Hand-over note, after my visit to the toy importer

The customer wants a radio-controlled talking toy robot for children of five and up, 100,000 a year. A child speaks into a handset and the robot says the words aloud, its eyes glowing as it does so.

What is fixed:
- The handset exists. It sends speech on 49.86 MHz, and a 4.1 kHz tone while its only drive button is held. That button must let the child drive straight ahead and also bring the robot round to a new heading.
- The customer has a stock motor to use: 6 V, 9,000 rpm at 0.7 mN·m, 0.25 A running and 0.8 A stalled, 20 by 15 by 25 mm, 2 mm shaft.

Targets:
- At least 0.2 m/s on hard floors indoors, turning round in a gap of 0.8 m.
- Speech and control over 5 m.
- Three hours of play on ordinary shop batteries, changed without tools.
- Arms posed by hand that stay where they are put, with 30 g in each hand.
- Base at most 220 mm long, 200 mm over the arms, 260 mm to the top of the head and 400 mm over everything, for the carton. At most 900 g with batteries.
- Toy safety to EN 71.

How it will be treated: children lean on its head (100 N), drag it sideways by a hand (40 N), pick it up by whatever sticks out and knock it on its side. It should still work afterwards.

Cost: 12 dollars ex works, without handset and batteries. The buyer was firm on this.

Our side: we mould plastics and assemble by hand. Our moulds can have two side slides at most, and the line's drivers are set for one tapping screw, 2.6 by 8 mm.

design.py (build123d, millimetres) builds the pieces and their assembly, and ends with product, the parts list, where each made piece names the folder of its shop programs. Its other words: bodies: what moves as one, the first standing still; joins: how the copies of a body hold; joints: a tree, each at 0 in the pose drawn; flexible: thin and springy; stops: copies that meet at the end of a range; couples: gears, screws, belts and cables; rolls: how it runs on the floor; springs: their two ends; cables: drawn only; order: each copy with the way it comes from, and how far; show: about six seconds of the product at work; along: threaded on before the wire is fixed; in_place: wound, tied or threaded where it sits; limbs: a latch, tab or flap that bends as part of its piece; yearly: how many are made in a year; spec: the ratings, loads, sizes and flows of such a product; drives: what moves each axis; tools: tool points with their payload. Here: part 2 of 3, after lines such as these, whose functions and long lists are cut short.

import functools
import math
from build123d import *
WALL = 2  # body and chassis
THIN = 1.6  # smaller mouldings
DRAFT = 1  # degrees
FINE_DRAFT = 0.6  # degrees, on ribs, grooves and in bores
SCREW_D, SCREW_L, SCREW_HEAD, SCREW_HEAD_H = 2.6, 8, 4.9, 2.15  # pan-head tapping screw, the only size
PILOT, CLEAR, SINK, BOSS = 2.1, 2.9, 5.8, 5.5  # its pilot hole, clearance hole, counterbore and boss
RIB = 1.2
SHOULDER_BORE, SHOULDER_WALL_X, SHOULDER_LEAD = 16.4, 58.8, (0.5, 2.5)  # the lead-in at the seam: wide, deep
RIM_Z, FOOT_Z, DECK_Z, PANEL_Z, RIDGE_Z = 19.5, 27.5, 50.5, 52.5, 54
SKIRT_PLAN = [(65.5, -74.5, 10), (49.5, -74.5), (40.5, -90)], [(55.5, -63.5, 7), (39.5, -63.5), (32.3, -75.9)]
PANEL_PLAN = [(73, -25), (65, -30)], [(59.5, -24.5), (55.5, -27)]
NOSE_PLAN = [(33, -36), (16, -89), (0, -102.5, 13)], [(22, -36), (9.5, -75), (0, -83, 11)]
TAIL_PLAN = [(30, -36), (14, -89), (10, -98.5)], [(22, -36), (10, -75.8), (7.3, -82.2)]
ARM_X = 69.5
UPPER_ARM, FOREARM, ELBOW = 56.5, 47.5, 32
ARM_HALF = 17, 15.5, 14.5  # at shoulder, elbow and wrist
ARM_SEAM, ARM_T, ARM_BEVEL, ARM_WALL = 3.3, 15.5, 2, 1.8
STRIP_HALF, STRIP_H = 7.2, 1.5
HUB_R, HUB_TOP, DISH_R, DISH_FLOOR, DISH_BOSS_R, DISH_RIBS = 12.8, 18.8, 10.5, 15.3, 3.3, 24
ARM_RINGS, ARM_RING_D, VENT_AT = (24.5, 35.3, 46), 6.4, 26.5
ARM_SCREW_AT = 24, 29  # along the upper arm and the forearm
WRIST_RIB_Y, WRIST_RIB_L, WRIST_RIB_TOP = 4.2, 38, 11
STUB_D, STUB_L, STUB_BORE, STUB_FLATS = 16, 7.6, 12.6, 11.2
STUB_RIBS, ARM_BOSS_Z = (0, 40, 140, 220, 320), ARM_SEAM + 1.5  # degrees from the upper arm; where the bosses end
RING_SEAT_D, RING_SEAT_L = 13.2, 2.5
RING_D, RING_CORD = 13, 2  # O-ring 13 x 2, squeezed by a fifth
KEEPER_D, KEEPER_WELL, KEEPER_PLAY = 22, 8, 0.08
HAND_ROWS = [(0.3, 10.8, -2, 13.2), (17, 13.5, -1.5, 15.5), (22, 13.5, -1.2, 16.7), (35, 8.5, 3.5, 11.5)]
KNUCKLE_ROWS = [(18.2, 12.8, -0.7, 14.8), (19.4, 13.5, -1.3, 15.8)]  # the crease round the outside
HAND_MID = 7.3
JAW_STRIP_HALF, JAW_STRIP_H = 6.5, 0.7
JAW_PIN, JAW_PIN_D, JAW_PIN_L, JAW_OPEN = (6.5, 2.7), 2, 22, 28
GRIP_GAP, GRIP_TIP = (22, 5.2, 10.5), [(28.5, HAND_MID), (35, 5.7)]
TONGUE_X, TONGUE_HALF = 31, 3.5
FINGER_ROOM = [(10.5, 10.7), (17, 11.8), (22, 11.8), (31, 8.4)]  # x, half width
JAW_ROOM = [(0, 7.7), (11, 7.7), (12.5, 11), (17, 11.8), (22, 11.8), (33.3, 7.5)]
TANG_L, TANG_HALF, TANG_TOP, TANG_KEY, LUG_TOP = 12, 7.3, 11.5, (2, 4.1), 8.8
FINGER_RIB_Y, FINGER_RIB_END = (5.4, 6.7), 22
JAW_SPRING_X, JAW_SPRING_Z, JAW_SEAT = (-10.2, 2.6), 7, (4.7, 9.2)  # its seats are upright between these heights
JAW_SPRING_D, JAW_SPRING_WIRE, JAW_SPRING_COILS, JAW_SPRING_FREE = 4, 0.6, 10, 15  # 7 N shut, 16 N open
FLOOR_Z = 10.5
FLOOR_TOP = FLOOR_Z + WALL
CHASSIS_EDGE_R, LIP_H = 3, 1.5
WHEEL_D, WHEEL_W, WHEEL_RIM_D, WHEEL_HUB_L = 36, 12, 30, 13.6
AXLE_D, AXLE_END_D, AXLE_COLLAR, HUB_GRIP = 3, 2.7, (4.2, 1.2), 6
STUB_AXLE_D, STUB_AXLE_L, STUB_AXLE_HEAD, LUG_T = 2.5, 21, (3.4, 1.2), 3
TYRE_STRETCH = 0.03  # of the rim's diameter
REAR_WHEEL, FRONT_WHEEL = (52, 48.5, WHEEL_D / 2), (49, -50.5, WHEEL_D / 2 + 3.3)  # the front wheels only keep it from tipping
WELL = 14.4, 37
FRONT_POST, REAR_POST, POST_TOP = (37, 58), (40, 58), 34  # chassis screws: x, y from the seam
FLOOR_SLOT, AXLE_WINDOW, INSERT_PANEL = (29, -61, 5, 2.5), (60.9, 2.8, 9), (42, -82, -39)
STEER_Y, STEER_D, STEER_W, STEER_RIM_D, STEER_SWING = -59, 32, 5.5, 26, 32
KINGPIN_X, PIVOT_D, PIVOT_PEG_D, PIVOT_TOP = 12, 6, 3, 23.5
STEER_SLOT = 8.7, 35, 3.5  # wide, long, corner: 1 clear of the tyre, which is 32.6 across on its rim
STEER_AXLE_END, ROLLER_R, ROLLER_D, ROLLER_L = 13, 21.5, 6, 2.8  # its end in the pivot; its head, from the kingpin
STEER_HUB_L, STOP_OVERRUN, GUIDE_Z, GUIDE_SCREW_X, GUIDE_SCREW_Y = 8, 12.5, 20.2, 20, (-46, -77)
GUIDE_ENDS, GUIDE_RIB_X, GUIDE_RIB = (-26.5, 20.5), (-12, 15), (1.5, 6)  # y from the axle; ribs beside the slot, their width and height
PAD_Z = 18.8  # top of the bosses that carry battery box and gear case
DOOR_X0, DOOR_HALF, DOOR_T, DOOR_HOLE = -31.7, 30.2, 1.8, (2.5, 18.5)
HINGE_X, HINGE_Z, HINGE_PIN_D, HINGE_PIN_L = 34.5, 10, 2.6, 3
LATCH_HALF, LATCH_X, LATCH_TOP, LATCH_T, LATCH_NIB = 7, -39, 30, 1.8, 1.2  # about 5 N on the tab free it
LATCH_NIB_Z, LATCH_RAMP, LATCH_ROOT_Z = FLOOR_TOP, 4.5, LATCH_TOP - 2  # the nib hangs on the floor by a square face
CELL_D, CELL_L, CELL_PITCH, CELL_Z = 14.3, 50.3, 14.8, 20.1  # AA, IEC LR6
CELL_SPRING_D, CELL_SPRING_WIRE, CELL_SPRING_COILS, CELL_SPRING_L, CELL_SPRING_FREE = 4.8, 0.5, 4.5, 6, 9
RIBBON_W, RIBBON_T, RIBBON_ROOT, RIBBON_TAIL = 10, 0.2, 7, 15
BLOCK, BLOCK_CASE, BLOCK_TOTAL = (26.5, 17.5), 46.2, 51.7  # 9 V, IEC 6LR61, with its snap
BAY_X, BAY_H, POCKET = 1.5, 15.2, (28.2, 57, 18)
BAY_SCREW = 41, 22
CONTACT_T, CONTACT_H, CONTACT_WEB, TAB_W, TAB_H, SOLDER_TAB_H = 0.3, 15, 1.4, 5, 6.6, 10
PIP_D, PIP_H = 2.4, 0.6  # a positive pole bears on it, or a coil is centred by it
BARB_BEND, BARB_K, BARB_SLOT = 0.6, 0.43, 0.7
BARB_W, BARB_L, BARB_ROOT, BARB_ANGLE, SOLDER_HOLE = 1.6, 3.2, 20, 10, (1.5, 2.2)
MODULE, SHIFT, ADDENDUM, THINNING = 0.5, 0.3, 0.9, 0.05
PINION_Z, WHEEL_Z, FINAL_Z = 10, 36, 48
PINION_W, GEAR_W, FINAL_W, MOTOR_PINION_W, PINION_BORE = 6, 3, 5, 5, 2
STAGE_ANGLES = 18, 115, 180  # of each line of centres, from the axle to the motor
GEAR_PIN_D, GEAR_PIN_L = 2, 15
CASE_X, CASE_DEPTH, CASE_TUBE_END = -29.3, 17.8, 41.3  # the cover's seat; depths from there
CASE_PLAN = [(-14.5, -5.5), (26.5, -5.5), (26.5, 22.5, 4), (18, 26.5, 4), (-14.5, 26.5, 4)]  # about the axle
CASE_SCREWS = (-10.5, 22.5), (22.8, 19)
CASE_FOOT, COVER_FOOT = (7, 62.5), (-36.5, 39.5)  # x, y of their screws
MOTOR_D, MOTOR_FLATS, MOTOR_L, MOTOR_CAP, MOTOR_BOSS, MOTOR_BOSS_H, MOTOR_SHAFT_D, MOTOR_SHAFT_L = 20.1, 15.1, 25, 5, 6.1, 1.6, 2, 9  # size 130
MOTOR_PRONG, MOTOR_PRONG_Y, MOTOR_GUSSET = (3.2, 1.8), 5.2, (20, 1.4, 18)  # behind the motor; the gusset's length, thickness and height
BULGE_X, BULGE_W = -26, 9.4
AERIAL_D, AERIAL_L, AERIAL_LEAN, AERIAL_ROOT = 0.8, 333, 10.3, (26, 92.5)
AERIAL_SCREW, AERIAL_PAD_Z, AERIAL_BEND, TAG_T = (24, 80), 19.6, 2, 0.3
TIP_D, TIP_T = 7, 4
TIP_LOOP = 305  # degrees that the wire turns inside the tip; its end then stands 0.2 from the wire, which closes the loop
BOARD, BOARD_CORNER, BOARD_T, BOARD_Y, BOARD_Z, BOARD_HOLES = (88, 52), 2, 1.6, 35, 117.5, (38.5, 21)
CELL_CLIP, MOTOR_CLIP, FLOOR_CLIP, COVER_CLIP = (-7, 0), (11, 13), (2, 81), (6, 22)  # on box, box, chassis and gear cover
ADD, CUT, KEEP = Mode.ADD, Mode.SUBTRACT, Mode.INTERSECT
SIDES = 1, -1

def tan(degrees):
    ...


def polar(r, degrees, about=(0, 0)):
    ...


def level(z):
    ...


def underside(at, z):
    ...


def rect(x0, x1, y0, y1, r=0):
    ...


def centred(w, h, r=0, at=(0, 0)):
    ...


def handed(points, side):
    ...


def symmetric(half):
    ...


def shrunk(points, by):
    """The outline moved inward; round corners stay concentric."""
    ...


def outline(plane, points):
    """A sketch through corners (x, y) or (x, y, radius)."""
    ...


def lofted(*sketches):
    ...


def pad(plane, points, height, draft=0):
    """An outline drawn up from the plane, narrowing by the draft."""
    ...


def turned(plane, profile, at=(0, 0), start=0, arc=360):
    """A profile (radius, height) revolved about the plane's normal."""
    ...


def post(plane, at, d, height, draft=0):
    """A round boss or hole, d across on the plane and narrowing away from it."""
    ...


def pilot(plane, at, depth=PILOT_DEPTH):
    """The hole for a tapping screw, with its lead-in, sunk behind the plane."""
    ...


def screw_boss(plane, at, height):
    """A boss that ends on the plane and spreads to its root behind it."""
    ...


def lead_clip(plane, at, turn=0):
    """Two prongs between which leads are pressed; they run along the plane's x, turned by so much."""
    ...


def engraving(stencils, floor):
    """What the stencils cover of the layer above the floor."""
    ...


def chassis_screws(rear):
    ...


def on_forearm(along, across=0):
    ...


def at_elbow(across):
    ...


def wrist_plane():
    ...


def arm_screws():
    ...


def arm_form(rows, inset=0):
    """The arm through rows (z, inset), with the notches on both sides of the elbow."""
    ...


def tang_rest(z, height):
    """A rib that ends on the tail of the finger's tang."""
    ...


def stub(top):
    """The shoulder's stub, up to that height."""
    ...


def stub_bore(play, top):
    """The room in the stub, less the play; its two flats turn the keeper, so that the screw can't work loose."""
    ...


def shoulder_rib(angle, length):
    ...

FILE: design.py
@functools.cache
def make_right_arm_shell():
    roof, top = ARM_T - ARM_WALL, ARM_T + STRIP_H
    mitre = STRIP_HALF / math.cos(math.radians(ELBOW / 2))
    strip = [(5, -STRIP_HALF), at_elbow(-mitre), on_forearm(FOREARM - 0.5, -STRIP_HALF), on_forearm(FOREARM - 0.5, STRIP_HALF), at_elbow(mitre), (5, STRIP_HALF)]
    with BuildPart() as shell:
        add(arm_form([(ARM_SEAM, 0), (ARM_T - ARM_BEVEL, 0.2), (ARM_T, ARM_BEVEL + 0.2)]))
        add(pad(level(ARM_T - ARM_BEVEL), strip, ARM_BEVEL + STRIP_H, 5))
        # the shoulder's hub with its ribbed dish
        add(turned(Plane.XY, [(0, ARM_T), (HUB_R + 0.4, ARM_T), (HUB_R, HUB_TOP - 1), (HUB_R - 1, HUB_TOP), (0, HUB_TOP)]))
        with BuildPart(mode=CUT):
            add(turned(Plane.XY, [(0, top), (0.7, top), (0.7, top + 1), (DISH_BOSS_R - 0.3, top + 1), (DISH_BOSS_R, DISH_FLOOR), (DISH_BOSS_R + 1.7, DISH_FLOOR), (DISH_R, HUB_TOP), (0, HUB_TOP)]))
            add([pad(Plane.XZ.rotated((0, 0, 360 / DISH_RIBS * k)).offset(-0.4), [(DISH_BOSS_R + 2, DISH_FLOOR), (DISH_R + 0.2, DISH_FLOOR), (DISH_R + 0.2, HUB_TOP), (DISH_R - 0.2, HUB_TOP), (DISH_BOSS_R + 2, DISH_FLOOR + 1)], 0.8) for k in range(DISH_RIBS)], mode=CUT)
        # three rings and the vent mark on the strip
        r = ARM_RING_D / 2
        add([turned(level(top), [(r - 0.9, 0), (r - 0.45, -0.5), (r - 0.25, -0.5), (r + 0.2, 0)], (x, 0)) for x in ARM_RINGS], mode=CUT)
        add([pad(wrist_plane().offset(top), centred(1.6, long, at=(VENT_AT - FOREARM + 2.4 * (k - 1.5), 0)), -0.6, 35) for k, long in enumerate((7, 12, 12, 7))], mode=CUT)
        # hollow, with the stub's root and its ribs, two screw bosses, the wrist's opening and ribs that lock the finger in it
        with BuildPart(mode=CUT):
            add(arm_form([(ARM_SEAM, 0), (roof - 1, 0.2), (roof, 1.2)], ARM_WALL))
            add(turned(Plane.XY, [(DISH_BOSS_R + 3, roof), (HUB_R - 1.5, roof), (HUB_R - 1.7, HUB_TOP - 3), (DISH_R - 0.4, HUB_TOP - 3)]))
            add(pad(wrist_plane().offset(ARM_SEAM), rect(-4, 1, -TANG_HALF - 0.2, TANG_HALF + 0.2), TANG_TOP + 0.1 - ARM_SEAM, DRAFT))
            add([stub(HUB_TOP), *(shoulder_rib(angle, ARM_SCREW_AT[0] + (4 if angle else 0)) for angle in STUB_RIBS)], mode=CUT)
            add([post(level(ARM_BOSS_Z), at, BOSS, roof, -FINE_DRAFT) for at in arm_screws()], mode=CUT)
            behind_keys = [rect(-TANG_KEY[1] - 1.3, -TANG_KEY[1] - 0.2, side * 4.4, side * ARM_HALF[2]) for side in SIDES]
            add([tang_rest(TANG_TOP + 0.1, roof), *(pad(wrist_plane().offset(ARM_SEAM + 0.2), rib, roof, -FINE_DRAFT) for rib in behind_keys)], mode=CUT)
        # the stub passes through the cover into the body; in it stands the ribbed boss for the keeper's screw
        add(stub(ARM_SEAM))
        with BuildPart(mode=CUT):
            add(stub_bore(0, roof))
            add(turned(level(-STUB_L), [(0, 0), (STUB_BORE / 2 + 0.3, 0), (STUB_FLATS / 2 - 0.1, 1), (0, 1)]))
            add([post(level(ARM_BOSS_Z), (0, 0), BOSS, roof, -FINE_DRAFT), *(shoulder_rib(90 * k, STUB_D / 2) for k in range(4))], mode=CUT)
        add([pilot(underside(at, ARM_BOSS_Z), (0, 0), 9.5) for at in ((0, 0), *arm_screws())], mode=CUT)
    return shell.part


def cover_wells():
    return [turned(Plane.XY, [(0, 0), (SINK / 2, 0), (SINK / 2 - 0.1, ARM_SEAM), (CLEAR / 2, ARM_SEAM), (CLEAR / 2, ARM_BOSS_Z), (0, ARM_BOSS_Z)], at) for at in arm_screws()]


def wrist_ribs():
    """They carry the finger's leverage from the cover's end to the forearm's screw."""
    floor, screw, step, low = wrist_plane().offset(ARM_WALL), ARM_SCREW_AT[1] - FOREARM, -TANG_KEY[1] - 1.7, ARM_SEAM - 0.1
    side_view = [(0, 0), (0, low), (step, low), (step - 0.3, low + 4), (screw + 5, WRIST_RIB_TOP), (screw - 5, WRIST_RIB_TOP), (0.5 - WRIST_RIB_L, low), (0.4 - WRIST_RIB_L, 0)]
    with BuildPart() as ribs:
        add([pad(floor, rect(-WRIST_RIB_L, -2, side * WRIST_RIB_Y, side * (WRIST_RIB_Y + RIB)), WRIST_RIB_TOP, FINE_DRAFT) for side in SIDES])
        add(wrist_plane().location * across_y(side_view), mode=KEEP)
        add(pad(floor, centred(5, 2 * WRIST_RIB_Y + RIB, at=(screw, 0)), ARM_BOSS_Z - ARM_WALL - 0.1, DRAFT))
    return ribs.part


@functools.cache
def make_right_arm_cover():
    with BuildPart() as cover:
        add(arm_form([(0, 1.1), (1, 0.1), (ARM_SEAM, 0)]))
        with BuildPart():  # the lip that enters the shell
            add(arm_form([(ARM_SEAM, 0), (ARM_SEAM + 1.2, 0.2)], ARM_WALL + 0.1))
            add(pad(wrist_plane(), rect(-TANG_L - 2, 1, -20, 20), ARM_T), mode=CUT)
        add(arm_form([(ARM_WALL, 0.1), (ARM_SEAM + 1.2, 0)], ARM_WALL + 1.3), mode=CUT)
        add([post(level(ARM_WALL), at, SINK + 2.8, ARM_BOSS_Z - ARM_WALL, DRAFT) for at in arm_screws()])
        add(wrist_ribs())
        add(cover_wells(), mode=CUT)
        add(tang_rest(ARM_SEAM, ARM_WALL - ARM_SEAM))
        # the eye for the stub; it passes the shoulder's thrust on to the shell's ribs
        r = STUB_D / 2 + 0.15
        add(post(level(ARM_WALL), (0, 0), STUB_D + 4, ARM_BOSS_Z + 0.05 - ARM_WALL, DRAFT))
        add(turned(Plane.XY, [(0, 0), (r + 0.05, 0), (r, ARM_SEAM), (r + 0.4, ARM_BOSS_Z + 0.05), (0, ARM_BOSS_Z + 0.05)]), mode=CUT)
    return cover.part


def mirrored(part):
    with BuildPart() as image:
        add(part)
        mirror(about=Plane.XZ, mode=Mode.REPLACE)
    return image.part


def make_left_arm_shell():
    return mirrored(make_right_arm_shell())


def make_left_arm_cover():
    return mirrored(make_right_arm_cover())


KEEPER_FLANGE_Z = SHOULDER_WALL_X - 0.2 - ARM_X


def make_shoulder_keeper():
    """A cup that is screwed into the stub; it carries the friction ring, and its flange bears inside the shoulder."""
    seat, well, groove = RING_SEAT_D / 2, KEEPER_WELL / 2, -STUB_L - RING_SEAT_L
    flange, end, floor = KEEPER_FLANGE_Z, KEEPER_FLANGE_Z - WALL, ARM_BOSS_Z - THIN
    with BuildPart() as keeper:
        add(stub_bore(KEEPER_PLAY, ARM_BOSS_Z))
        chamfer(keeper.faces().sort_by(Axis.Z)[-1].edges(), 0.4)
        add(turned(Plane.XY, [(0, -STUB_L), (seat - 0.02, -STUB_L), (seat + 0.02, groove), (STUB_D / 2 - 0.1, groove), (STUB_D / 2, flange), (KEEPER_D / 2, flange), (KEEPER_D / 2 - 0.1, end), (0, end)]))
        add(turned(Plane.XY, [(0, end), (seat - 0.3, end), (well + 0.9, groove + 0.3), (well + 0.8, -STUB_L - 1.5), (well + 0.15, -STUB_L), (well - 0.1, floor), (CLEAR / 2, floor), (CLEAR / 2, ARM_BOSS_Z), (0, ARM_BOSS_Z)]), mode=CUT)
    return keeper.part


# ---- Hands

SPRING_CHANNEL = JAW_SPRING_D / 2 + 0.3  # half its width


@functools.cache
def hand_form(inset):
    """Finger and jaw as one, widest where they part."""
    rows = HAND_ROWS if inset else sorted(HAND_ROWS + KNUCKLE_ROWS)
    sections = []
    for x, half, low, high in rows:
        half, low, high = half - inset, low + inset * 1.05, high - inset * 1.05
        edge = 1.2 - inset / 2
        side = [(half - 0.25 - edge, low), (half - 0.25, low + edge), (half, HAND_MID), (half - 0.25, high - edge), (half - 0.25 - edge, high)]
        sections.append(outline(Plane.YZ.offset(x), symmetric(side)))
    return lofted(*sections)


def across_y(profile, half=20):
    return pad(Plane.XZ.offset(-half), profile, 2 * half)


def above_finger():
    """All that lies on the jaw's side of the finger's edge."""
    return [(-1, -0.3), (9.6, -0.3), (17.7, HAND_MID - 0.3), GRIP_GAP[:2], *GRIP_TIP, (35, 25), (-1, 25)]


def below_jaw():
    x, z = JAW_PIN
    heel = lambda h: x - x / math.cos(math.radians(JAW_OPEN)) + (h - z) * tan(JAW_OPEN)
    return [(-1, -9), (-1, 20), (heel(20), 20), (heel(HAND_MID), HAND_MID), (4.3, 0, 2.6), (9.4, 0), (17.4, HAND_MID), (GRIP_GAP[0], GRIP_GAP[2]), *GRIP_TIP, (34.7, 20), (36, 20), (36, -9)]


def about_x(half):
    return [*half, *((x, -y) for x, y in half[::-1])]


def hand_room(half, back):
    """The hollow of the finger (back -1) or of the jaw (back 1)."""
    roof, mouth = [(x, (high if back > 0 else low) - back * (THIN + 0.3)) for x, _, low, high in HAND_ROWS], HAND_MID - back * 9
    return pad(level(mouth), about_x(half), back * 20, DRAFT) & across_y([(roof[0][0], mouth), *roof, (roof[-1][0], mouth)])


def hand_vents(back):
    """Three short slots near the tip."""
    return engraving([pad(level(HAND_MID), centred(5, 1.2, at=(29.5, 2.4 * k)), back * 15) for k in (-1, 0, 1)], hand_form(0.5))


def pin_axis():
    return Plane((JAW_PIN[0], 0, JAW_PIN[1]), x_dir=(1, 0, 0), z_dir=(0, -1, 0))


def finger_heel(z):
    return HAND_ROWS[0][0] + (HAND_MID - z) * tan(DRAFT), z


def finger_pin_hole(side, length=15):
    return post(pin_axis().offset(side * SPRING_CHANNEL), (0, 0), JAW_PIN_D - 0.02, side * length)


def jaw_pin_hole(side, length=15):
    r, sink, floor = JAW_PIN_D / 2 + 0.1, JAW_PIN_D / 2 + 0.65, JAW_PIN_L / 2 - 0.4
    return turned(pin_axis(), [(u, side * v) for u, v in ((0, TANG_HALF), (r, TANG_HALF), (r, floor), (sink, floor), (sink, length), (0, length))])


def make_finger():
    floor, tongue = JAW_SPRING_Z - JAW_SPRING_D / 2 - 0.1, rect(TONGUE_X + 0.3, HAND_ROWS[-1][0] - 0.1, -TONGUE_HALF, TONGUE_HALF)
    front, back = TANG_KEY
    key = [(-front, TANG_HALF), (-front, TANG_HALF + 2), (-back, TANG_HALF + 2), (-back, SPRING_CHANNEL + THIN), (-TANG_L, SPRING_CHANNEL + THIN)]
    with BuildPart() as finger:
        add(hand_form(0))
        add([across_y(above_finger()), hand_room(FINGER_ROOM, -1), *hand_vents(-1)], mode=CUT)
        add(pad(level(5), tongue, 6, 1.5))
        # the two lugs for the pin, which rise as gussets to the tang that the wrist traps
        with BuildPart():
            add([pad(level(-0.5), rect(0, 9.2, side * (SPRING_CHANNEL + 1), side * TANG_HALF), LUG_TOP + 1, DRAFT) for side in SIDES])
            add(across_y([(0, -0.5), (9.3, -0.5), (9.1, 5, 2.4), (0, LUG_TOP)]), mode=KEEP)
            add(pad(level(-0.5), rect(0, 1.9, -TANG_HALF + 1, TANG_HALF - 1), floor + 0.5, DRAFT))
        # two ribs carry the lugs on into the hollow, past the flat where the jaw's cheeks lie
        with BuildPart():
            add([pad(level(-0.4), rect(8, FINGER_RIB_END, *(side * y for y in FINGER_RIB_Y)), 6, FINE_DRAFT) for side in SIDES])
            add(across_y([(8, -0.4), (FINGER_RIB_END - 0.5, -0.4), (FINGER_RIB_END - 0.5, 0.5), (11, 5), (8, 5)]), mode=KEEP)
        add(across_y([(-1, -3), finger_heel(-3), finger_heel(HAND_MID), (-1, HAND_MID)]), mode=CUT)
        loft([outline(level(z), shrunk(about_x([(x, TANG_HALF), *key]), k)) for z, x, k in ((ARM_SEAM, 0.9, 0.1), (HAND_MID, 0.3, 0), (TANG_TOP, -0.2, 0.1))], ruled=True)
        add(pad(level(floor), rect(JAW_SPRING_X[0], 3, -SPRING_CHANNEL, SPRING_CHANNEL), TANG_TOP, -FINE_DRAFT), mode=CUT)
        # a lead-in over the spring's seat, and room for the jaw's seat to swing
        seat, top = JAW_SPRING_X[0], JAW_SEAT[1]
        add(across_y([(seat, top), (seat - 1.2, TANG_TOP), (seat + 1, TANG_TOP), (seat + 1, top)], SPRING_CHANNEL + 0.1) & pad(level(floor), rect(seat - 2, 3, -SPRING_CHANNEL, SPRING_CHANNEL), TANG_TOP, -FINE_DRAFT), mode=CUT)
        add(across_y([(0.3, floor + 0.3), (2, JAW_PIN[1] - 0.5), (3, JAW_PIN[1] - 0.5), (3, floor + 0.3)], SPRING_CHANNEL), mode=CUT)
        add([finger_pin_hole(side) for side in SIDES], mode=CUT)
    return finger.part


def jaw_seat_flanks():
    return pad(level(JAW_SEAT[0]), centred(20, JAW_SPRING_D), 12, -FINE_DRAFT)


def make_jaw():
    # The heel runs down to the spring's seat as a lead-in, so that the spring is pressed straight in behind the pinned jaw
    x, low = JAW_SPRING_X[1], JAW_SEAT[0]
    seat = across_y([(x + 0.03, low), (x + 1.7, low), (x + 5.5, 14), (x - 0.05, 14)]) & jaw_seat_flanks()
    (x0, _, _, z0), (x1, _, _, z1) = HAND_ROWS[:2]
    with BuildPart() as jaw:
        add(hand_form(0))
        with BuildPart():  # the strip on its back
            add(pad(level(z0 - 1), rect(x0, x1 + 0.8, -JAW_STRIP_HALF, JAW_STRIP_HALF), 6, 5))
            add(across_y([(x0, z0 - 1), (x1 + 1, z1 - 1.5), (x1 + 1, z1 + JAW_STRIP_H), (x0, z0 + JAW_STRIP_H)]), mode=KEEP)
        add([across_y(below_jaw()), *hand_vents(1)], mode=CUT)
        with BuildPart(mode=CUT):
            add(hand_room(JAW_ROOM, 1))
            add(seat, mode=CUT)
        add(pad(level(4), rect(TONGUE_X - 0.3, 37, -TONGUE_HALF - 0.3, TONGUE_HALF + 0.3), 12, -DRAFT), mode=CUT)
        add([jaw_pin_hole(side) for side in SIDES], mode=CUT)
    return jaw.part


def make_jaw_spring():
    return turned(Plane.XY, rect(JAW_SPRING_D / 2 - JAW_SPRING_WIRE, JAW_SPRING_D / 2, 0, JAW_SPRING_X[1] - JAW_SPRING_X[0]))


def pin_profile(d, length):
    r, c = d / 2, 0.3
    return [(0, -length / 2), (r - c, -length / 2), (r, c - length / 2), (r, length / 2 - c), (r - c, length / 2), (0, length / 2)]


def make_jaw_pin():
    return turned(Plane.XY, pin_profile(JAW_PIN_D, JAW_PIN_L))


# ---- Chassis


def chassis_plan():
    (cx, cy, cr), notch, nose = SKIRT_PLAN[0]
    side = [(cx + 0.8, -29.2, 1), (*PANEL_PLAN[0][0], 3.2)]
    front = [(14.8, nose[1], 5), (*nose, 3.2), (*notch, 2), (cx, cy, cr), *side]
    rear = [(x, -y, r) for x, y, r in front[:0:-1]]
    return symmetric([NOSE_PLAN[0][-1], *front, *rear, (13.6, -nose[1], 1), (TAIL_PLAN[0][-1][0], -TAIL_PLAN[0][-1][1], 3.2)])


def chassis_form(inset):
    """The tray, with the bulge under the axle gear."""
    plan, z, edge = shrunk(chassis_plan(), 0.3 + inset), FLOOR_Z + inset, CHASSIS_EDGE_R - 0.5 - inset
    r = gear_tip(FINAL_Z) + 0.7 + THIN - 0.8 * inset
    with BuildPart() as tray:
        add(pad(level(RIM_Z + inset), plan, z - RIM_Z - inset, 1.5))
        if not inset:
            fillet(tray.faces().sort_by(Axis.Z)[0].edges(), edge)
        w = BULGE_W / 2 - 0.8 * inset
        add(turned(Plane.YZ.offset(BULGE_X), [(0, -w - 0.3), (r, -w), (r, w), (0, w + 0.3)], REAR_WHEEL[1:], start=190, arc=160) & pad(level(0), centred(200, 200), z + 1))
    return tray.part


def steering_slot(plane, depth, about=(0, 0)):
    """The room that the steering wheel sweeps, straight and swung."""
    (wide, long, r), kingpin = STEER_SLOT, (KINGPIN_X - about[0], STEER_Y - about[1])
    with BuildSketch(plane) as slot:
        for swing in (0, STEER_SWING / 2, STEER_SWING):
            with Locations(Location(kingpin, swing)), Locations((-KINGPIN_X, 0)):
                RectangleRounded(wide, long, r)
        for x, y, width in ((KINGPIN_X, 0, wide), *((KINGPIN_X + wide / 2 - r, side * (long / 2 - r), 2 * r) for side in SIDES)):
            with BuildLine(mode=Mode.PRIVATE) as path:
                CenterArc(kingpin, math.hypot(x, y), math.degrees(math.atan2(y, -x)), STEER_SWING)
            SlotArc(path.wire(), width + 0.1)
    with BuildPart() as room:
        extrude(slot.sketch, depth)
    return room.part


def post_screws():
    return [*chassis_screws(False), *((x, -y) for x, y in chassis_screws(True))]


def bay_screws():
    return [(BAY_X + sx * BAY_SCREW[0], sy * BAY_SCREW[1]) for sx in SIDES for sy in SIDES]


def guide_screws():
    return [(side * GUIDE_SCREW_X, y) for y in GUIDE_SCREW_Y for side in SIDES]


def post_wells():
    return [turned(Plane.XY, [(0, FLOOR_Z), (SINK / 2 + 0.2, FLOOR_Z), (SINK / 2 - 0.1, POST_TOP - 1.8), (CLEAR / 2, POST_TOP - 1.8), (CLEAR / 2, POST_TOP), (0, POST_TOP)], at) for at in post_screws()]


def hinge_cradles():
    r = HINGE_PIN_D / 2 + 0.12
    return [pad(Plane.XZ.offset(side * DOOR_HALF), [(HINGE_X - r, HINGE_Z - r, r - 0.1), (HINGE_X + r, HINGE_Z - r, r - 0.1), (HINGE_X + r, FLOOR_TOP), (HINGE_X - r, FLOOR_TOP)], side * (HINGE_PIN_L + 0.2)) for side in SIDES]


def lug_hollows():
    """They core out the door's hinge lugs from inside."""
    return [pad(level(FLOOR_TOP), centred(4.6, 1.8, 0.6, (HINGE_X - 5.2, side * (DOOR_HALF + 2.6))), HINGE_Z - 1.2 - FLOOR_TOP, 2) for side in SIDES]


def stub_axle_hole(side, length):
    """Clear in the outer lug and tight in the inner one, each with a lead-in."""
    x, y, z = FRONT_WHEEL
    inner, outer, tight, clear = x - WELL[0] / 2, x + WELL[0] / 2 + LUG_T, STUB_AXLE_D / 2 - 0.02, STUB_AXLE_D / 2 + 0.08
    profile = [(0, inner - LUG_T - 1), (tight, inner - LUG_T - 1), (tight, inner - 0.6), (clear, inner - 0.2), (clear, outer - 0.5), (clear + 0.2, outer - 0.15), (clear + 0.2, outer + length), (0, outer + length)]
    return turned(Plane.YZ, [(r, side * u) for r, u in profile], (y, z))


def rim_rib(reach, y):
    """A rib on the side wall whose tip enters the body's rim."""
    profile = [(reach - 7, FLOOR_TOP), (reach - 1.5, FLOOR_TOP), (reach - 1.5, RIM_Z), (reach - 2.7, RIM_Z), (reach - 2.7, RIM_Z + LIP_H), (reach - 3.4, RIM_Z + LIP_H + 1), (reach - 5, RIM_Z + LIP_H + 1)]
    return pad(Plane.XZ.offset(-y - 1), profile, 2) & pad(level(FLOOR_TOP), centred(20, 1.4, at=(reach, y)), RIM_Z, FINE_DRAFT)


def make_chassis():
    top, under = level(FLOOR_TOP), level(FLOOR_Z)
    axle_z, kingpin = STEER_D / 2, (KINGPIN_X, STEER_Y)
    motor_y, motor_z = (axle + motor for axle, motor in zip(REAR_WHEEL[1:], gear_centres()[3]))
    motor_end = CASE_X + GEAR_SEATS[3] + MOTOR_L
    with BuildPart() as chassis:
        add(chassis_form(0))
        add(chassis_form(WALL), mode=CUT)
        # posts for the body's screws, and ribs that centre its rim
        add([post(top, at, SINK + 3.4, POST_TOP - FLOOR_TOP, FINE_DRAFT) for at in post_screws()])
        add([Rot(0, 0, turn + back) * rim_rib(reach, side * at) for turn, reach, at in ((0, PANEL_PLAN[0][0][0], 15), (90, -SKIRT_PLAN[0][2][1], 34)) for back in (0, 180) for side in SIDES])
        # bosses for battery box, gear case, aerial and steering guide
        bosses = [*((at, PAD_Z) for at in (*bay_screws(), CASE_FOOT, COVER_FOOT)), (AERIAL_SCREW, AERIAL_PAD_Z), *((at, GUIDE_Z) for at in guide_screws())]
        add([screw_boss(level(z), at, z - FLOOR_TOP) for at, z in bosses])
        add([pilot(level(z), at, min(z - FLOOR_Z - 1.3, 10)) for at, z in bosses], mode=CUT)
        # two prongs behind the motor, with gussets that keep it in mesh when the robot falls on its side
        add([pad(top, centred(*MOTOR_PRONG, at=(motor_end + 1.4, motor_y + side * MOTOR_PRONG_Y)), motor_z + 2 - FLOOR_TOP, FINE_DRAFT) for side in SIDES])
        (long, thick, high), heel, flank = MOTOR_GUSSET, motor_end + 1, MOTOR_PRONG_Y + MOTOR_PRONG[1] / 2
        with BuildPart():
            add([pad(top, rect(heel, heel + long, motor_y + side * (flank - thick), motor_y + side * flank), high, FINE_DRAFT) for side in SIDES])
            add(across_y([(heel, FLOOR_TOP), (heel + long, FLOOR_TOP), (heel + long, FLOOR_TOP + 1), (heel, FLOOR_TOP + high)], motor_y + MOTOR_D), mode=KEEP)
        add(lead_clip(top, FLOOR_CLIP))
        # the steering pivot's cup, and a wall for the axle's end thrust with a stop at each end
        rest, cup, tip = axle_z - AXLE_D / 2 - 0.15, PIVOT_D / 2 + 0.15, math.hypot(ROLLER_R + ROLLER_L - 0.3, ROLLER_D / 2) + 0.3
        arc = lambda r0, r1: turned(Plane.XY, [(r0, FLOOR_TOP), (r1 + 0.1, FLOOR_TOP), (r1, GUIDE_Z - 1.5), (r0 + 0.1, GUIDE_Z - 1.5)], kingpin, 180 - STOP_OVERRUN, STEER_SWING + 2 * STOP_OVERRUN)
        add(turned(Plane.XY, [(cup, FLOOR_TOP), (cup + 1.5, FLOOR_TOP), (cup + 1.4, rest), (cup + 0.05, rest)], kingpin))
        with BuildPart():
            add(arc(ROLLER_R + 1.1, tip + THIN))
            swept = [kingpin, polar(40, 180, kingpin), polar(40, 180 + STEER_SWING, kingpin)]
            add(pad(top, shrunk(swept, 0.02 - ROLLER_D / 2), 10, -FINE_DRAFT) & post(top, kingpin, 2 * tip - 0.1, 10, -FINE_DRAFT), mode=CUT)
        # the lugs for the front wheels' axles
        x, y, z = FRONT_WHEEL
        lugs = rect(x - WELL[0] / 2 - LUG_T, x - WELL[0] / 2, y - 7, y + 3.5), rect(x + WELL[0] / 2, x + WELL[0] / 2 + LUG_T, y - 3.5, y + 3.5)
        add([pad(top, handed(lug, side), z + 3.4 - FLOOR_TOP, FINE_DRAFT) for lug in lugs for side in SIDES])
        add([stub_axle_hole(side, 1) for side in SIDES], mode=CUT)
        # the door's hinge lugs under the floor
        add([pad(under, centred(13, 4.6, 1.5, (HINGE_X - 2.5, side * (DOOR_HALF + 2.6))), HINGE_Z - HINGE_PIN_D - 0.1 - FLOOR_Z, 5) for side in SIDES])
        # openings: wheel wells, steering slot, door with the latch's notch, two small slots and the front axles' windows
        with BuildSketch(under.offset(-0.01)):
            with Locations(*[(side * at[0], at[1]) for at in (FRONT_WHEEL, REAR_WHEEL) for side in SIDES]):
                RectangleRounded(*WELL, 1)
            with Locations(*[(side * FLOOR_SLOT[0], FLOOR_SLOT[1]) for side in SIDES]):
                Rectangle(*FLOOR_SLOT[2:])
            with Locations(*[(side * AXLE_WINDOW[0], y) for side in SIDES]):
                Rectangle(*AXLE_WINDOW[1:])
            add(outline(Plane.XY, rect(DOOR_X0 - 0.3, HINGE_X + 1.8, -DOOR_HALF - 0.3, DOOR_HALF + 0.3)))
            add(outline(Plane.XY, rect(LATCH_X - 0.2, DOOR_X0 + 2, -LATCH_HALF - 0.8, LATCH_HALF + 0.8, 0.7)))
        extrude(amount=WALL + 0.01, mode=CUT)
        add([steering_slot(under, WALL), *hinge_cradles(), *lug_hollows(), *post_wells()], mode=CUT)
        panel = rect(-INSERT_PANEL[0] / 2, INSERT_PANEL[0] / 2, *INSERT_PANEL[1:])
        add(pad(under, panel, 0.3) - pad(under, shrunk(panel, 0.8), 0.3), mode=CUT)
    return chassis.part


def latch_profile():
    """A hairpin spring that rises from the door's edge; its free leg carries the catch."""
    x0, x1, t, top = DOOR_X0, LATCH_X, LATCH_T, LATCH_TOP
    crest, catch = x0 - 1.8, LATCH_NIB_Z
    outside = [(x0 + t + 0.2, FLOOR_Z), (x0 + t + 0.2, FLOOR_TOP), (crest + 0.7 + t, top, 1.4), (crest - 0.7 - t, top, 1.4), (x1 + 0.3, catch + LATCH_RAMP), (x1 - 0.2 - LATCH_NIB, catch + 0.8), (x1 - 0.2 - LATCH_NIB, catch), (x1, catch), (x1 + 0.1, FLOOR_Z - 2)]
    return [*outside, (x1 + t, FLOOR_Z - 2), (x1 + t + 0.3, catch + LATCH_RAMP), (crest - 0.7, top - t - 0.1), (crest + 0.7, top - t - 0.1), (x0, FLOOR_TOP), (x0, FLOOR_Z)]


def across_latch(profile):
    """A profile drawn across the latch, whose sides have draft from the catch."""
    rows = (FLOOR_Z - 5, 0.15), (LATCH_NIB_Z, 0), (LATCH_TOP, 0.2)
    return across_y(profile) & lofted(*(outline(level(z), centred(30, 2 * (LATCH_HALF - less), at=(DOOR_X0, 0))) for z, less in rows))


def make_battery_door():
    under = level(FLOOR_Z)
    with BuildPart() as door:
        with BuildSketch(under):
            add(outline(Plane.XY, rect(DOOR_X0, HINGE_X, -DOOR_HALF, DOOR_HALF)))
            with Locations((DOOR_HOLE[0], 0)):
                Circle(DOOR_HOLE[1] / 2, mode=CUT)
            for side in SIDES:  # slots beside the hinge and the thumb pad
                with Locations((HINGE_X - 3.6, side * DOOR_HALF)):
                    SlotOverall(32, 1.6, rotation=90, mode=CUT)
                with Locations((DOOR_X0, side * (LATCH_HALF + 0.9))):
                    SlotOverall(24, 1.6, mode=CUT)
        extrude(amount=DOOR_T)
        add(turned(Plane.XZ, pin_profile(HINGE_PIN_D, 2 * (DOOR_HALF + HINGE_PIN_L)), (HINGE_X, HINGE_Z), start=90))
        add(across_y(rect(HINGE_X - HINGE_PIN_D / 2 - 0.1, HINGE_X, HINGE_Z, FLOOR_Z), DOOR_HALF))
        add([pad(under, centred(1.2, 2 * LATCH_HALF - 1, at=(DOOR_X0 + 3.5 + 2.5 * k, 0)), -0.6, 20) for k in range(4)])
        add(across_latch(latch_profile()))
    return door.part


# ---- Battery box and contacts

BAY_HALF = (CELL_L + PIP_H + CELL_SPRING_L) / 2 + CONTACT_T, 2 * CELL_PITCH + 0.3
BOX_TOP = FLOOR_TOP + BAY_H + POCKET[2] + THIN
CONTACT_Z = FLOOR_TOP + BAY_H - CONTACT_H
BRIDGES, ENDS = [(1, -1), (-1, 0), (1, 1)], [(-1, -1.5), (-1, 1.5)]  # end of the bay, and row
LEAD_HOLE = (BAY_X, BLOCK_TOTAL / 2 - 3), (8, 3.4)


def bay_form(grow):
    """The room for four cells with the pocket for the block above them, grown by so much."""
    ceiling = FLOOR_TOP + BAY_H + grow
    with BuildPart() as bay:
        add(pad(level(ceiling), centred(2 * (BAY_HALF[0] + grow), 2 * (BAY_HALF[1] + grow), 0.4 + grow, (BAY_X, 0)), FLOOR_TOP - ceiling, -FINE_DRAFT))
        add(pad(level(ceiling), centred(POCKET[0] + 2 * grow, POCKET[1] + 2 * grow, 1 + grow, (BAY_X, 0)), POCKET[2], FINE_DRAFT))
        for at in bay_screws():
            add(post(level(FLOOR_TOP), at, BOSS + 0.5 + 2 * grow, PAD_Z - FLOOR_TOP + grow, DRAFT))
    return bay.part


def spring_places():
    """The foot of each cell's coil, on its contact; z points along the cell to its positive pole."""
    return [Plane((BAY_X - way * (BAY_HALF[0] - CONTACT_T), (k - 1.5) * CELL_PITCH, CELL_Z), x_dir=(0, way, 0), z_dir=(way, 0, 0)) for k, way in enumerate((-1, 1, -1, 1))]

def make_battery_box():
    reach, ceiling = BAY_SCREW[0] + 5.5, FLOOR_TOP + BAY_H
    half = DOOR_HALF + HINGE_PIN_L + 0.2
    flange = [(BAY_X + sx * x, sy * y, 2) for sx, sy, way in ((1, -1, -1), (1, 1, 1), (-1, 1, -1), (-1, -1, 1)) for x, y in ((reach, half - 7), (reach - 7, half))[::way]]
    with BuildPart() as box:
        add(pad(level(FLOOR_TOP), flange, THIN))
        add(pad(level(FLOOR_TOP), rect(-60, DOOR_X0 + 2.5, -LATCH_HALF - 1.5, LATCH_HALF + 1.5, 1), THIN), mode=CUT)
        add(bay_form(THIN))
        with BuildPart(mode=CUT):
            add(bay_form(0))
            # T-ribs whose slots take the contacts' edges; they also keep a reversed cell off the pip
            x, web = BAY_HALF[0] - CONTACT_T - 0.2, CONTACT_WEB / 2 - 0.05
            tee = about_x([(x - 1.1, 2), (x, 2), (x, web), (x + 3, web)])
            for side, places in ((1, (-2, 0, 2)), (-1, (-2, -1, 1, 2))):
                add([pad(level(ceiling), [(BAY_X + side * u, v + k * CELL_PITCH) for u, v in tee], 1 - CONTACT_H, FINE_DRAFT) for k in places], mode=CUT)
            # ridges between the cells
            for x0 in (-BAY_HALF[0] + 3, POCKET[0] / 2 + 0.5):
                add([pad(Plane.YZ.offset(BAY_X + x0), [(k * CELL_PITCH - 1.6, ceiling), (k * CELL_PITCH + 1.6, ceiling), (k * CELL_PITCH + 0.5, ceiling - 3), (k * CELL_PITCH - 0.5, ceiling - 3)], BAY_HALF[0] - POCKET[0] / 2 - 3.5) for k in (-1, 0, 1)], mode=CUT)
        add([pad(level(ceiling), centred(1, TAB_W + 0.6, at=(BAY_X + end * (BAY_HALF[0] - 0.5), row * CELL_PITCH)), THIN) for end, row in BRIDGES + ENDS], mode=CUT)
        add([*lead_clip(level(BOX_TOP), CELL_CLIP), *lead_clip(level(BOX_TOP), MOTOR_CLIP, 90)])
        add(pad(level(ceiling + POCKET[2]), centred(*LEAD_HOLE[1], 1.5, LEAD_HOLE[0]), THIN), mode=CUT)
        add([post(level(PAD_Z), at, CLEAR, THIN) for at in bay_screws()], mode=CUT)
        # two pegs that close the cradles over the door's pins
        add([pad(level(FLOOR_TOP), centred(HINGE_PIN_D - 0.2, HINGE_PIN_L - 0.7, at=(HINGE_X, side * (DOOR_HALF + HINGE_PIN_L / 2 + 0.25))), HINGE_Z + HINGE_PIN_D / 2 + 0.15 - FLOOR_TOP, 3) for side in SIDES])
    return box.part


BARB_ARC = math.radians(BARB_ANGLE) * (BARB_BEND + BARB_K * CONTACT_T)


def pips(cells):
    return [(CELL_PITCH * (k - (cells - 1) / 2), CELL_Z - CONTACT_Z) for k in range(cells)]


def contact(cells, tab):
    """A plate with a pip for each cell, and a lanced barb that catches on top of the box; y runs up from its lower edge, z toward the cells."""
    t, top, foot = CONTACT_T, PIP_D / 2, PIP_D / 2 + PIP_H
    with BuildPart() as strip:
        with BuildSketch():
            Rectangle(cells * CELL_PITCH - CONTACT_WEB, CONTACT_H, align=(Align.CENTER, Align.MIN))
            Rectangle(TAB_W, CONTACT_H + tab, align=(Align.CENTER, Align.MIN))
            if tab == SOLDER_TAB_H:
                with Locations((0, CONTACT_H + tab - SOLDER_HOLE[1])):
                    Circle(SOLDER_HOLE[0] / 2, mode=CUT)
            add(outline(Plane.XY, rect(-BARB_W / 2 - BARB_SLOT, BARB_W / 2 + BARB_SLOT, BARB_ROOT - BARB_ARC - BARB_L - BARB_SLOT, BARB_ROOT)), mode=CUT)
        extrude(amount=t)
        for z, mode in ((t, ADD), (0, CUT)):
            add([turned(level(z), [(0, 0), (foot, 0), (top, PIP_H), (0, PIP_H)], at) for at in pips(cells)], mode=mode)
        pivot, radii = (0, BARB_BEND + t / 2), (BARB_BEND, BARB_BEND + t)
        with BuildSketch(Plane((0, BARB_ROOT, t / 2), x_dir=(0, -1, 0), z_dir=(1, 0, 0))):
            with BuildLine():
                for r in radii:
                    CenterArc(pivot, r, -90, BARB_ANGLE)
                inner, outer = (polar(r, BARB_ANGLE - 90, pivot) for r in radii)
                Polyline(inner, polar(BARB_L, BARB_ANGLE, inner), polar(BARB_L, BARB_ANGLE, outer), outer)
                Line((0, -t / 2), (0, t / 2))
            make_face()
        extrude(amount=BARB_W / 2, both=True)
    return strip.part


def make_cell_spring():
    return turned(Plane.XY, rect(CELL_SPRING_D / 2 - CELL_SPRING_WIRE, CELL_SPRING_D / 2, 0, CELL_SPRING_L))


RIBBON_HALF = BAY_HALF[1] + 0.08 - RIBBON_T - CELL_D / 2  # from the middle to each of its bends


def make_pull_ribbon():
    """Its root is glued to the bay's wall; it runs behind the four cells, and a pull on its tail lifts them out."""
    x, r = RIBBON_HALF, CELL_D / 2
    with BuildPart() as ribbon:
        for radius, mode in ((r + RIBBON_T, ADD), (r, CUT)):
            with BuildSketch():
                SlotCenterToCenter(2 * x, 2 * radius)
                add(outline(Plane.XY, rect(-x - radius, -x, -RIBBON_ROOT, 0)))
                if mode == CUT:
                    add(outline(Plane.XY, rect(-x - r, x - RIBBON_TAIL, -CELL_D, 0)))
            extrude(amount=RIBBON_W, mode=mode)
    return ribbon.part


def make_bridge_contact():
    return contact(2, TAB_H)


def make_end_contact():
    return contact(1, SOLDER_TAB_H)


# ---- Wheels and steering


def wheel(rim_d, width, hub_d, hub_ends, bore):
    """Hub, web and rim, with a ridge that keeps the tyre on; the hub reaches so far above and below the web."""
    r, w = rim_d / 2, width / 2 - 0.5
    upper, lower = ([(bore / 2, HUB_GRIP / 2), (bore / 2 + 0.06, h - 0.4), (bore / 2 + 0.35, h), (hub_d / 2 - 0.1, h), (hub_d / 2, 0.8), (r - 1.5, 0.8), (r - 1.4, w), (r - 0.2, w), (r, min(0.65 * w, 2.8)), (r, 0.9), (r + 0.6, 0.5)] for h in hub_ends)
    return turned(Plane.XY, upper + [(x, -z) for x, z in lower[::-1]])


def tyre(d, rim_d, width, shoulder):
    """Its bore is moulded under size, so that it grips the rim."""
    r, w = rim_d / 2 * (1 - TYRE_STRETCH), width / 2
    half = [(r + 0.6, 0.55), (r, 0.95), (r, w), (d / 2, w, shoulder)]
    return turned(Plane.XY, half + [(p[0], -p[1], *p[2:]) for p in half[::-1]])


def make_wheel():
    """Pressed on the rear axle's ends; at the front it idles on a thinner pin."""
    return wheel(WHEEL_RIM_D, WHEEL_W, AXLE_END_D + 3.4, (WHEEL_HUB_L / 2, WHEEL_HUB_L / 2), AXLE_END_D - 0.03)


def make_tyre():
    return tyre(WHEEL_D, WHEEL_RIM_D, WHEEL_W, 2)


def make_steering_wheel():
    """Its longer hub is pressed up to the axle's head."""
    return wheel(STEER_RIM_D, STEER_W, AXLE_D + 2.8, (STEER_HUB_L / 2, ROLLER_R - KINGPIN_X), AXLE_D - 0.05)


def make_steering_tyre():
    return tyre(STEER_D, STEER_RIM_D, STEER_W, 2.4)


def rear_axle_profile():
    """The gear is pressed up to the collar, and each wheel up to its step, flush with the end.
    The ends are thinner, so that their knurls pass through gear and bearings."""
    r, small, gear = AXLE_D / 2, AXLE_END_D / 2, CASE_X + GEAR_SEATS[0] + FINAL_W + 3
    step, end = REAR_WHEEL[0] - WHEEL_HUB_L / 2, REAR_WHEEL[0] + WHEEL_HUB_L / 2
    tip = [(r, step + 0.25), (small, step + 0.45), (small, end - 0.3), (small - 0.3, end), (0, end)]
    collar = [(r, gear), (AXLE_COLLAR[0] / 2, gear), (AXLE_COLLAR[0] / 2, gear + AXLE_COLLAR[1] - 0.4), (r, gear + AXLE_COLLAR[1])]
    return [*((x, -z) for x, z in tip[::-1]), *collar, *tip]


def make_rear_axle():
    return turned(Plane.XY, rear_axle_profile())


def headed_profile(d, length, head_d, head_l):
    """The face under the head lies on z = 0, and the shank points to +z."""
    r, rim, c = d / 2, head_d / 2, 0.3
    return [(0, -head_l), (rim - c, -head_l), (rim, c - head_l), (rim, 0), (r, 0), (r, length - c), (r - c, length), (0, length)]


STEER_AXLE_L = ROLLER_R - KINGPIN_X + STEER_AXLE_END


def make_front_axle():
    """Pushed through the outer lug and the wheel, and pressed into the inner lug up to its head."""
    return turned(Plane.XY, headed_profile(STUB_AXLE_D, STUB_AXLE_L, *STUB_AXLE_HEAD))


def make_steering_axle():
    """It turns with its wheel; its head is the roller that swings it across in 70 of travel."""
    return turned(Plane.XY, headed_profile(AXLE_D, STEER_AXLE_L, ROLLER_D, ROLLER_L))


def make_steering_pivot():
    """It swivels about z and carries the steering axle's inner end in a blind hole."""
    r, peg = PIVOT_D / 2, PIVOT_PEG_D / 2
    foot, shoulder, top = (z - STEER_D / 2 for z in (FLOOR_TOP + 0.15, GUIDE_Z - 0.25, PIVOT_TOP))
    with BuildPart() as pivot:
        add(turned(Plane.XY, [(0, foot), (r - 0.3, foot), (r, foot + 0.3), (r, shoulder), (peg, shoulder), (peg, top - 0.5), (peg - 0.5, top), (0, top)]))
        add(post(Plane.YZ.offset(STEER_AXLE_END - KINGPIN_X + 0.15), (0, 0), AXLE_D + 0.2, -PIVOT_D, -FINE_DRAFT), mode=CUT)
    return pivot.part


def make_steering_guide():
    """The plate over the steering axle, with the pivot's socket at its origin.
    The axle's head rolls along the rail under it: back to straight when driving ahead, out to the far stop in reverse."""
    kingpin, drop = (KINGPIN_X, STEER_Y), GUIDE_Z - (STEER_D + ROLLER_D) / 2 - 0.05
    socket, bore = PIVOT_TOP + 0.05 - GUIDE_Z, PIVOT_PEG_D / 2 + 0.1
    here = lambda x, y: (x - KINGPIN_X, y - STEER_Y)
    (front, back), (rib_w, rib_h) = GUIDE_ENDS, GUIDE_RIB
    with BuildPart() as guide:
        add(pad(Plane.XY, rect(-GUIDE_SCREW_X - 4 - KINGPIN_X, GUIDE_SCREW_X + 4 - KINGPIN_X, front - 0.5, back + 0.5, 3), WALL))
        # a frame of ribs round the slot takes the nose's load to the screws
        add([pad(level(WALL), centred(2 * GUIDE_SCREW_X + 3, rib_w, at=(-KINGPIN_X, y)), rib_h, FINE_DRAFT) for y in (front + rib_w / 2, back - rib_w / 2)])
        add([pad(level(WALL), centred(rib_w, back - front - rib_w, at=(x - KINGPIN_X, (front + back) / 2)), rib_h, FINE_DRAFT) for x in GUIDE_RIB_X])
        add(post(level(WALL), (0, 0), PIVOT_PEG_D + 3.6, socket + THIN - WALL, DRAFT))
        add(turned(Plane.XY, [(ROLLER_R + 0.1, 0), (ROLLER_R + ROLLER_L, 0), (ROLLER_R + ROLLER_L - 0.1, -drop), (ROLLER_R + 0.2, -drop)], start=177, arc=STEER_SWING + 6))
        add(steering_slot(Plane.XY, WALL, kingpin), mode=CUT)
        add(turned(Plane.XY, [(0, 0), (bore + 0.4, 0), (bore + 0.03, 0.5), (bore, socket), (0, socket)]), mode=CUT)
        add([post(Plane.XY, here(*at), CLEAR, WALL) for at in guide_screws()], mode=CUT)
    return guide.part


# ---- Gear train: x back and y up from the rear axle, z from the cover's seat


def gear_shift(teeth):
    return SHIFT if teeth == PINION_Z else -SHIFT


def gear_tip(teeth):
    return MODULE * (teeth / 2 + gear_shift(teeth) + ADDENDUM)


def gear_centres():
    """Axle, second pin, first pin and motor."""
    spots = [(0, 0)]
    for teeth, angle in zip((FINAL_Z, WHEEL_Z, WHEEL_Z), STAGE_ANGLES):
        spots.append(polar(MODULE * (teeth + PINION_Z) / 2, angle, spots[-1]))
    return spots


def gear_phases():
    """How far each gear is turned, so that its teeth lie in the gaps of the one before."""
    phases = [0]
    for teeth, angle in zip((FINAL_Z, WHEEL_Z, WHEEL_Z), STAGE_ANGLES):
        phases.append((angle + 180 - (180 - teeth * (angle - phases[-1])) / PINION_Z) % 180)
    return phases


def gear_teeth(teeth, z):
    """Involute teeth at 20 degrees, the first on the x axis."""
    pitch, pressure = MODULE * teeth / 2, math.radians(20)
    base, root, tip = pitch * math.cos(pressure), pitch + MODULE * (gear_shift(teeth) - 1.25), gear_tip(teeth)
    thick = MODULE * (math.pi / 2 + 2 * gear_shift(teeth) * math.tan(pressure)) - THINNING
    involute = lambda a: math.tan(a) - a
    half = lambda r: math.degrees(thick / 2 / pitch + involute(pressure) - involute(math.acos(min(base / r, 1))))
    low, step = max(base, root), 360 / teeth
    with BuildSketch(level(z)) as sketch:
        edges = []
        for k in range(teeth):
            at = lambda r, side, turn=k * step: polar(r, turn + side * half(r))
            for side in SIDES:
                edges.append(Edge.make_three_point_arc(*(at(r, side) for r in (low, (low + tip) / 2, tip))))
                if low > root:
                    edges.append(Edge.make_line(at(root, side), at(low, side)))
            edges += [Edge.make_line(at(tip, -1), at(tip, 1)), Edge.make_line(at(root, 1), at(root, -1, (k + 1) * step))]
        add(Face(Wire(edges)))
    return sketch.sketch


def make_motor_pinion():
    with BuildPart() as pinion:
        extrude(gear_teeth(PINION_Z, 0), MOTOR_PINION_W, dir=(0, 0, 1))
        Hole(PINION_BORE / 2)
    return pinion.part


def make_compound_gear():
    with BuildPart() as gear:
        extrude(gear_teeth(PINION_Z, 0), PINION_W, dir=(0, 0, 1))
        extrude(gear_teeth(WHEEL_Z, PINION_W), GEAR_W, dir=(0, 0, 1))
        add(turned(level(PINION_W + GEAR_W), [(2.6, 0), (7, 0), (6.9, -1.4), (2.7, -1.4)]), mode=CUT)
        Hole(GEAR_PIN_D / 2 + 0.06)
    return gear.part


def make_axle_gear():
    with BuildPart() as gear:
        extrude(gear_teeth(FINAL_Z, 0), FINAL_W, dir=(0, 0, 1))
        add([turned(level(z), [(0, 0), (9.8, 0), (9.7, way * 1.6), (0, way * 1.6)]) for z, way in ((0, 1), (FINAL_W, -1))], mode=CUT)
        bore = AXLE_D / 2 - 0.025
        add(turned(Plane.XY, [(3.1, -0.6), (3.2, FINAL_W / 2), (3.1, FINAL_W + 3), (0, FINAL_W + 3), (0, -0.6)]))
        add(turned(Plane.XY, [(0, -0.6), (bore + 0.3, -0.6), (bore, -0.2), (bore, FINAL_W + 3), (0, FINAL_W + 3)]), mode=CUT)
    return gear.part


def make_gear_pin():
    return turned(Plane.XY, pin_profile(GEAR_PIN_D, GEAR_PIN_L))


GEAR_SEATS = 0.8, 0.3, 0.3 + PINION_W, CASE_DEPTH + 1.5  # axle gear, second gear, first gear, motor's face
GEAR_L = PINION_W + GEAR_W
PIN_ENDS = (GEAR_PIN_L - GEAR_L) / 2


def motor_outline(plane, grow, at=(0, 0)):
    with BuildSketch(plane) as sketch:
        with Locations(at):
            Circle(MOTOR_D / 2 + grow)
            Rectangle(MOTOR_D + 9, MOTOR_FLATS + 2 * grow, mode=KEEP)
    return sketch.sketch


def case_foot(z, screw, x0, x1, way):
    """A lug from the wall at z, slotted from its end for a screw."""
    x, end = screw[1] - REAR_WHEEL[1], screw[0] - CASE_X + way * 4
    y = PAD_Z - REAR_WHEEL[2] - abs(end - way * 4 - z) * tan(FINE_DRAFT)
    with BuildPart() as foot:
        add(pad(level(z), rect(x0, x1, y, y + 1.8 + 2 * (PAD_Z - REAR_WHEEL[2] - y)), end - z, FINE_DRAFT))
        add(pad(Plane.XZ.offset(-5), rect(x - CLEAR / 2, x + CLEAR / 2, *sorted((end - way * (4 + CLEAR / 2), end + way * 3)), 1.3), 10), mode=CUT)
    return foot.part


def make_gear_case():
    axle, second, first, motor = gear_centres()
    face, room = GEAR_SEATS[3], shrunk(CASE_PLAN, THIN)
    with BuildPart() as case:
        add(pad(Plane.XY, CASE_PLAN, face, FINE_DRAFT))
        with BuildPart(mode=CUT):
            add(pad(Plane.XY, [(p[0], -20) for p in room[:2]] + room[2:], CASE_DEPTH, FINE_DRAFT))
            for (x, y), way in zip(CASE_SCREWS, (-1, 1)):
                add(pad(Plane.XY, rect(*sorted((x - way * 2.5, x + way * 9)), y - 2.5, y + 9, 2.4), face, -FINE_DRAFT), mode=CUT)
        add([pilot(underside(at, 0), (0, 0), CASE_DEPTH - 2) for at in CASE_SCREWS], mode=CUT)
        # the axle's tube, the foot and the motor's socket
        start = GEAR_SEATS[0] + FINAL_W + 3.25
        add(turned(Plane.XY, [(0, start), (3.7, start), (3.85, face), (3.5, CASE_TUBE_END), (0, CASE_TUBE_END)]))
        add(case_foot(face, CASE_FOOT, 2.8, CASE_FOOT[1] - REAR_WHEEL[1] + 4.5, 1))
        loft([motor_outline(level(face), 1.5, motor), motor_outline(level(face + 10), 1.35, motor)])
        loft([motor_outline(level(face), 0.08, motor), motor_outline(level(face + 10), 0.2, motor)], mode=CUT)
        add(post(level(CASE_DEPTH), motor, MOTOR_BOSS + 0.1, 1.5), mode=CUT)
        bore = AXLE_D / 2 + 0.08
        add(turned(Plane.XY, [(0, start), (2.4, start), (2, CASE_TUBE_END - 3.5), (bore, CASE_TUBE_END - 3), (bore, CASE_TUBE_END), (0, CASE_TUBE_END)]), mode=CUT)
        # seats of the two pins
        for at, seat in zip((second, first), GEAR_SEATS[1:3]):
            z = seat + GEAR_L + 0.25
            add(post(level(z), at, 3.85, CASE_DEPTH - z, -FINE_DRAFT))
            add(turned(level(z), [(0, 0), (1.3, 0), (1.05, 0.4), (1.05, PIN_ENDS - 0.15), (0, PIN_ENDS - 0.15)], at), mode=CUT)
    return case.part


def make_gear_cover():
    axle, second, first, motor = gear_centres()
    room = shrunk(CASE_PLAN, THIN + 0.1)
    with BuildPart() as cover:
        add(pad(Plane.XY, CASE_PLAN, -THIN))
        add([pad(Plane.XY, lip, 1.2, 10) for lip in (rect(-6, 14, room[4][1] - 1.4, room[4][1]), rect(room[1][0] - 1.4, room[1][0], -4, 14), rect(room[0][0], room[0][0] + 1.4, 8, 16))])
        add(post(level(-THIN), axle, 6.4, -3, DRAFT))
        add(case_foot(-THIN, COVER_FOOT, *(COVER_FOOT[1] - REAR_WHEEL[1] + k for k in (-4.5, 4.5)), -1))
        add([post(level(-THIN), second, 4.6, -2.4, DRAFT), *lead_clip(Plane((0, 0, -THIN), x_dir=(1, 0, 0), z_dir=(0, 0, -1)), (COVER_CLIP[0], -COVER_CLIP[1]))])
        add(post(Plane.XY, first, 4.5, GEAR_SEATS[2] - 0.25, DRAFT))
        for at, seat in zip((second, first), GEAR_SEATS[1:3]):
            add(turned(level(seat), [(0, 0), (1.45, 0), (1.05, -0.7), (1.05, -PIN_ENDS - 0.1), (0, -PIN_ENDS - 0.1)], at), mode=CUT)
        add([post(Plane.XY, axle, AXLE_D + 0.16, -5), *(post(Plane.XY, at, CLEAR, -THIN) for at in CASE_SCREWS)], mode=CUT)
    return cover.part


# ---- Aerial and board

AERIAL_Z = AERIAL_PAD_Z + TAG_T + AERIAL_D / 2
AERIAL_WAY = Vector(-tan(AERIAL_LEAN), 0, 1).normalized()
AERIAL_HOOK = AERIAL_ROOT[0] - AERIAL_SCREW[0], 3  # radius and tail
AERIAL_KNEE = Vector(AERIAL_HOOK[0], AERIAL_ROOT[1] - AERIAL_SCREW[1], 0)
AERIAL_END = Plane(AERIAL_KNEE + AERIAL_WAY * (AERIAL_L - AERIAL_BEND) + Vector(0, 1, 0).cross(AERIAL_WAY) * AERIAL_BEND, x_dir=AERIAL_WAY, z_dir=(0, 1, 0)).location  # the loop's middle


def make_aerial():
    """Spring wire, hooked round its screw at the origin, and closed to a loop at its top, which holds the tip and leaves no bare end."""
    r, tail = AERIAL_HOOK
    loop = [spot(AERIAL_END, *polar(AERIAL_BEND, turn - 90)) for turn in (0, TIP_LOOP / 2, TIP_LOOP)]
    with BuildPart() as aerial:
        with BuildLine() as path:
            Line((-r, tail, 0), (-r, 0, 0))
            ThreePointArc((-r, 0, 0), (0, -r, 0), (r, 0, 0))
            FilletPolyline((r, 0, 0), AERIAL_KNEE, loop[0], radius=AERIAL_BEND)
            ThreePointArc(*loop)
        with BuildSketch(Plane((-r, tail, 0), z_dir=(0, -1, 0))):
            Circle(AERIAL_D / 2)
        sweep(path=path.line)
    return aerial.part


def make_aerial_tip():
    """A round button moulded over the wire's looped end, which comes in along -x."""
    with BuildPart() as tip:
        add(turned(Plane.XY, [(0, -TIP_T / 2), (TIP_D / 2, -TIP_T / 2, TIP_T / 2 - 0.1), (TIP_D / 2, TIP_T / 2, TIP_T / 2 - 0.1), (0, TIP_T / 2)]))
        add(AERIAL_END.inverse() * make_aerial(), mode=CUT)
    return tip.part


def make_receiver_board():
    with BuildPart() as board:
        with BuildSketch():
            RectangleRounded(*BOARD, BOARD_CORNER)
            with GridLocations(2 * BOARD_HOLES[0], 2 * BOARD_HOLES[1], 2, 2):
                Circle(CLEAR / 2, mode=CUT)
        extrude(amount=BOARD_T)
    return board.part


# ---- Bought parts, to their makers' sizes


def make_screw():
    r, head = SCREW_D / 2, SCREW_HEAD / 2
    with BuildPart() as screw:
        add(turned(Plane.XY, [(0, -SCREW_L), (0.25, -SCREW_L), (r, 2.1 - SCREW_L), (r, 0), (head, 0), (head, 1.2), (1.65, SCREW_HEAD_H), (0, SCREW_HEAD_H)]))
        with Locations((0, 0, SCREW_HEAD_H)):
            Box(2.6, 0.6, 2, mode=CUT)
            Box(0.6, 2.6, 2, mode=CUT)
    return screw.part


def make_friction_ring():
    with BuildPart() as ring:
        Torus((RING_D + RING_CORD) / 2, RING_CORD / 2)
    return ring.part
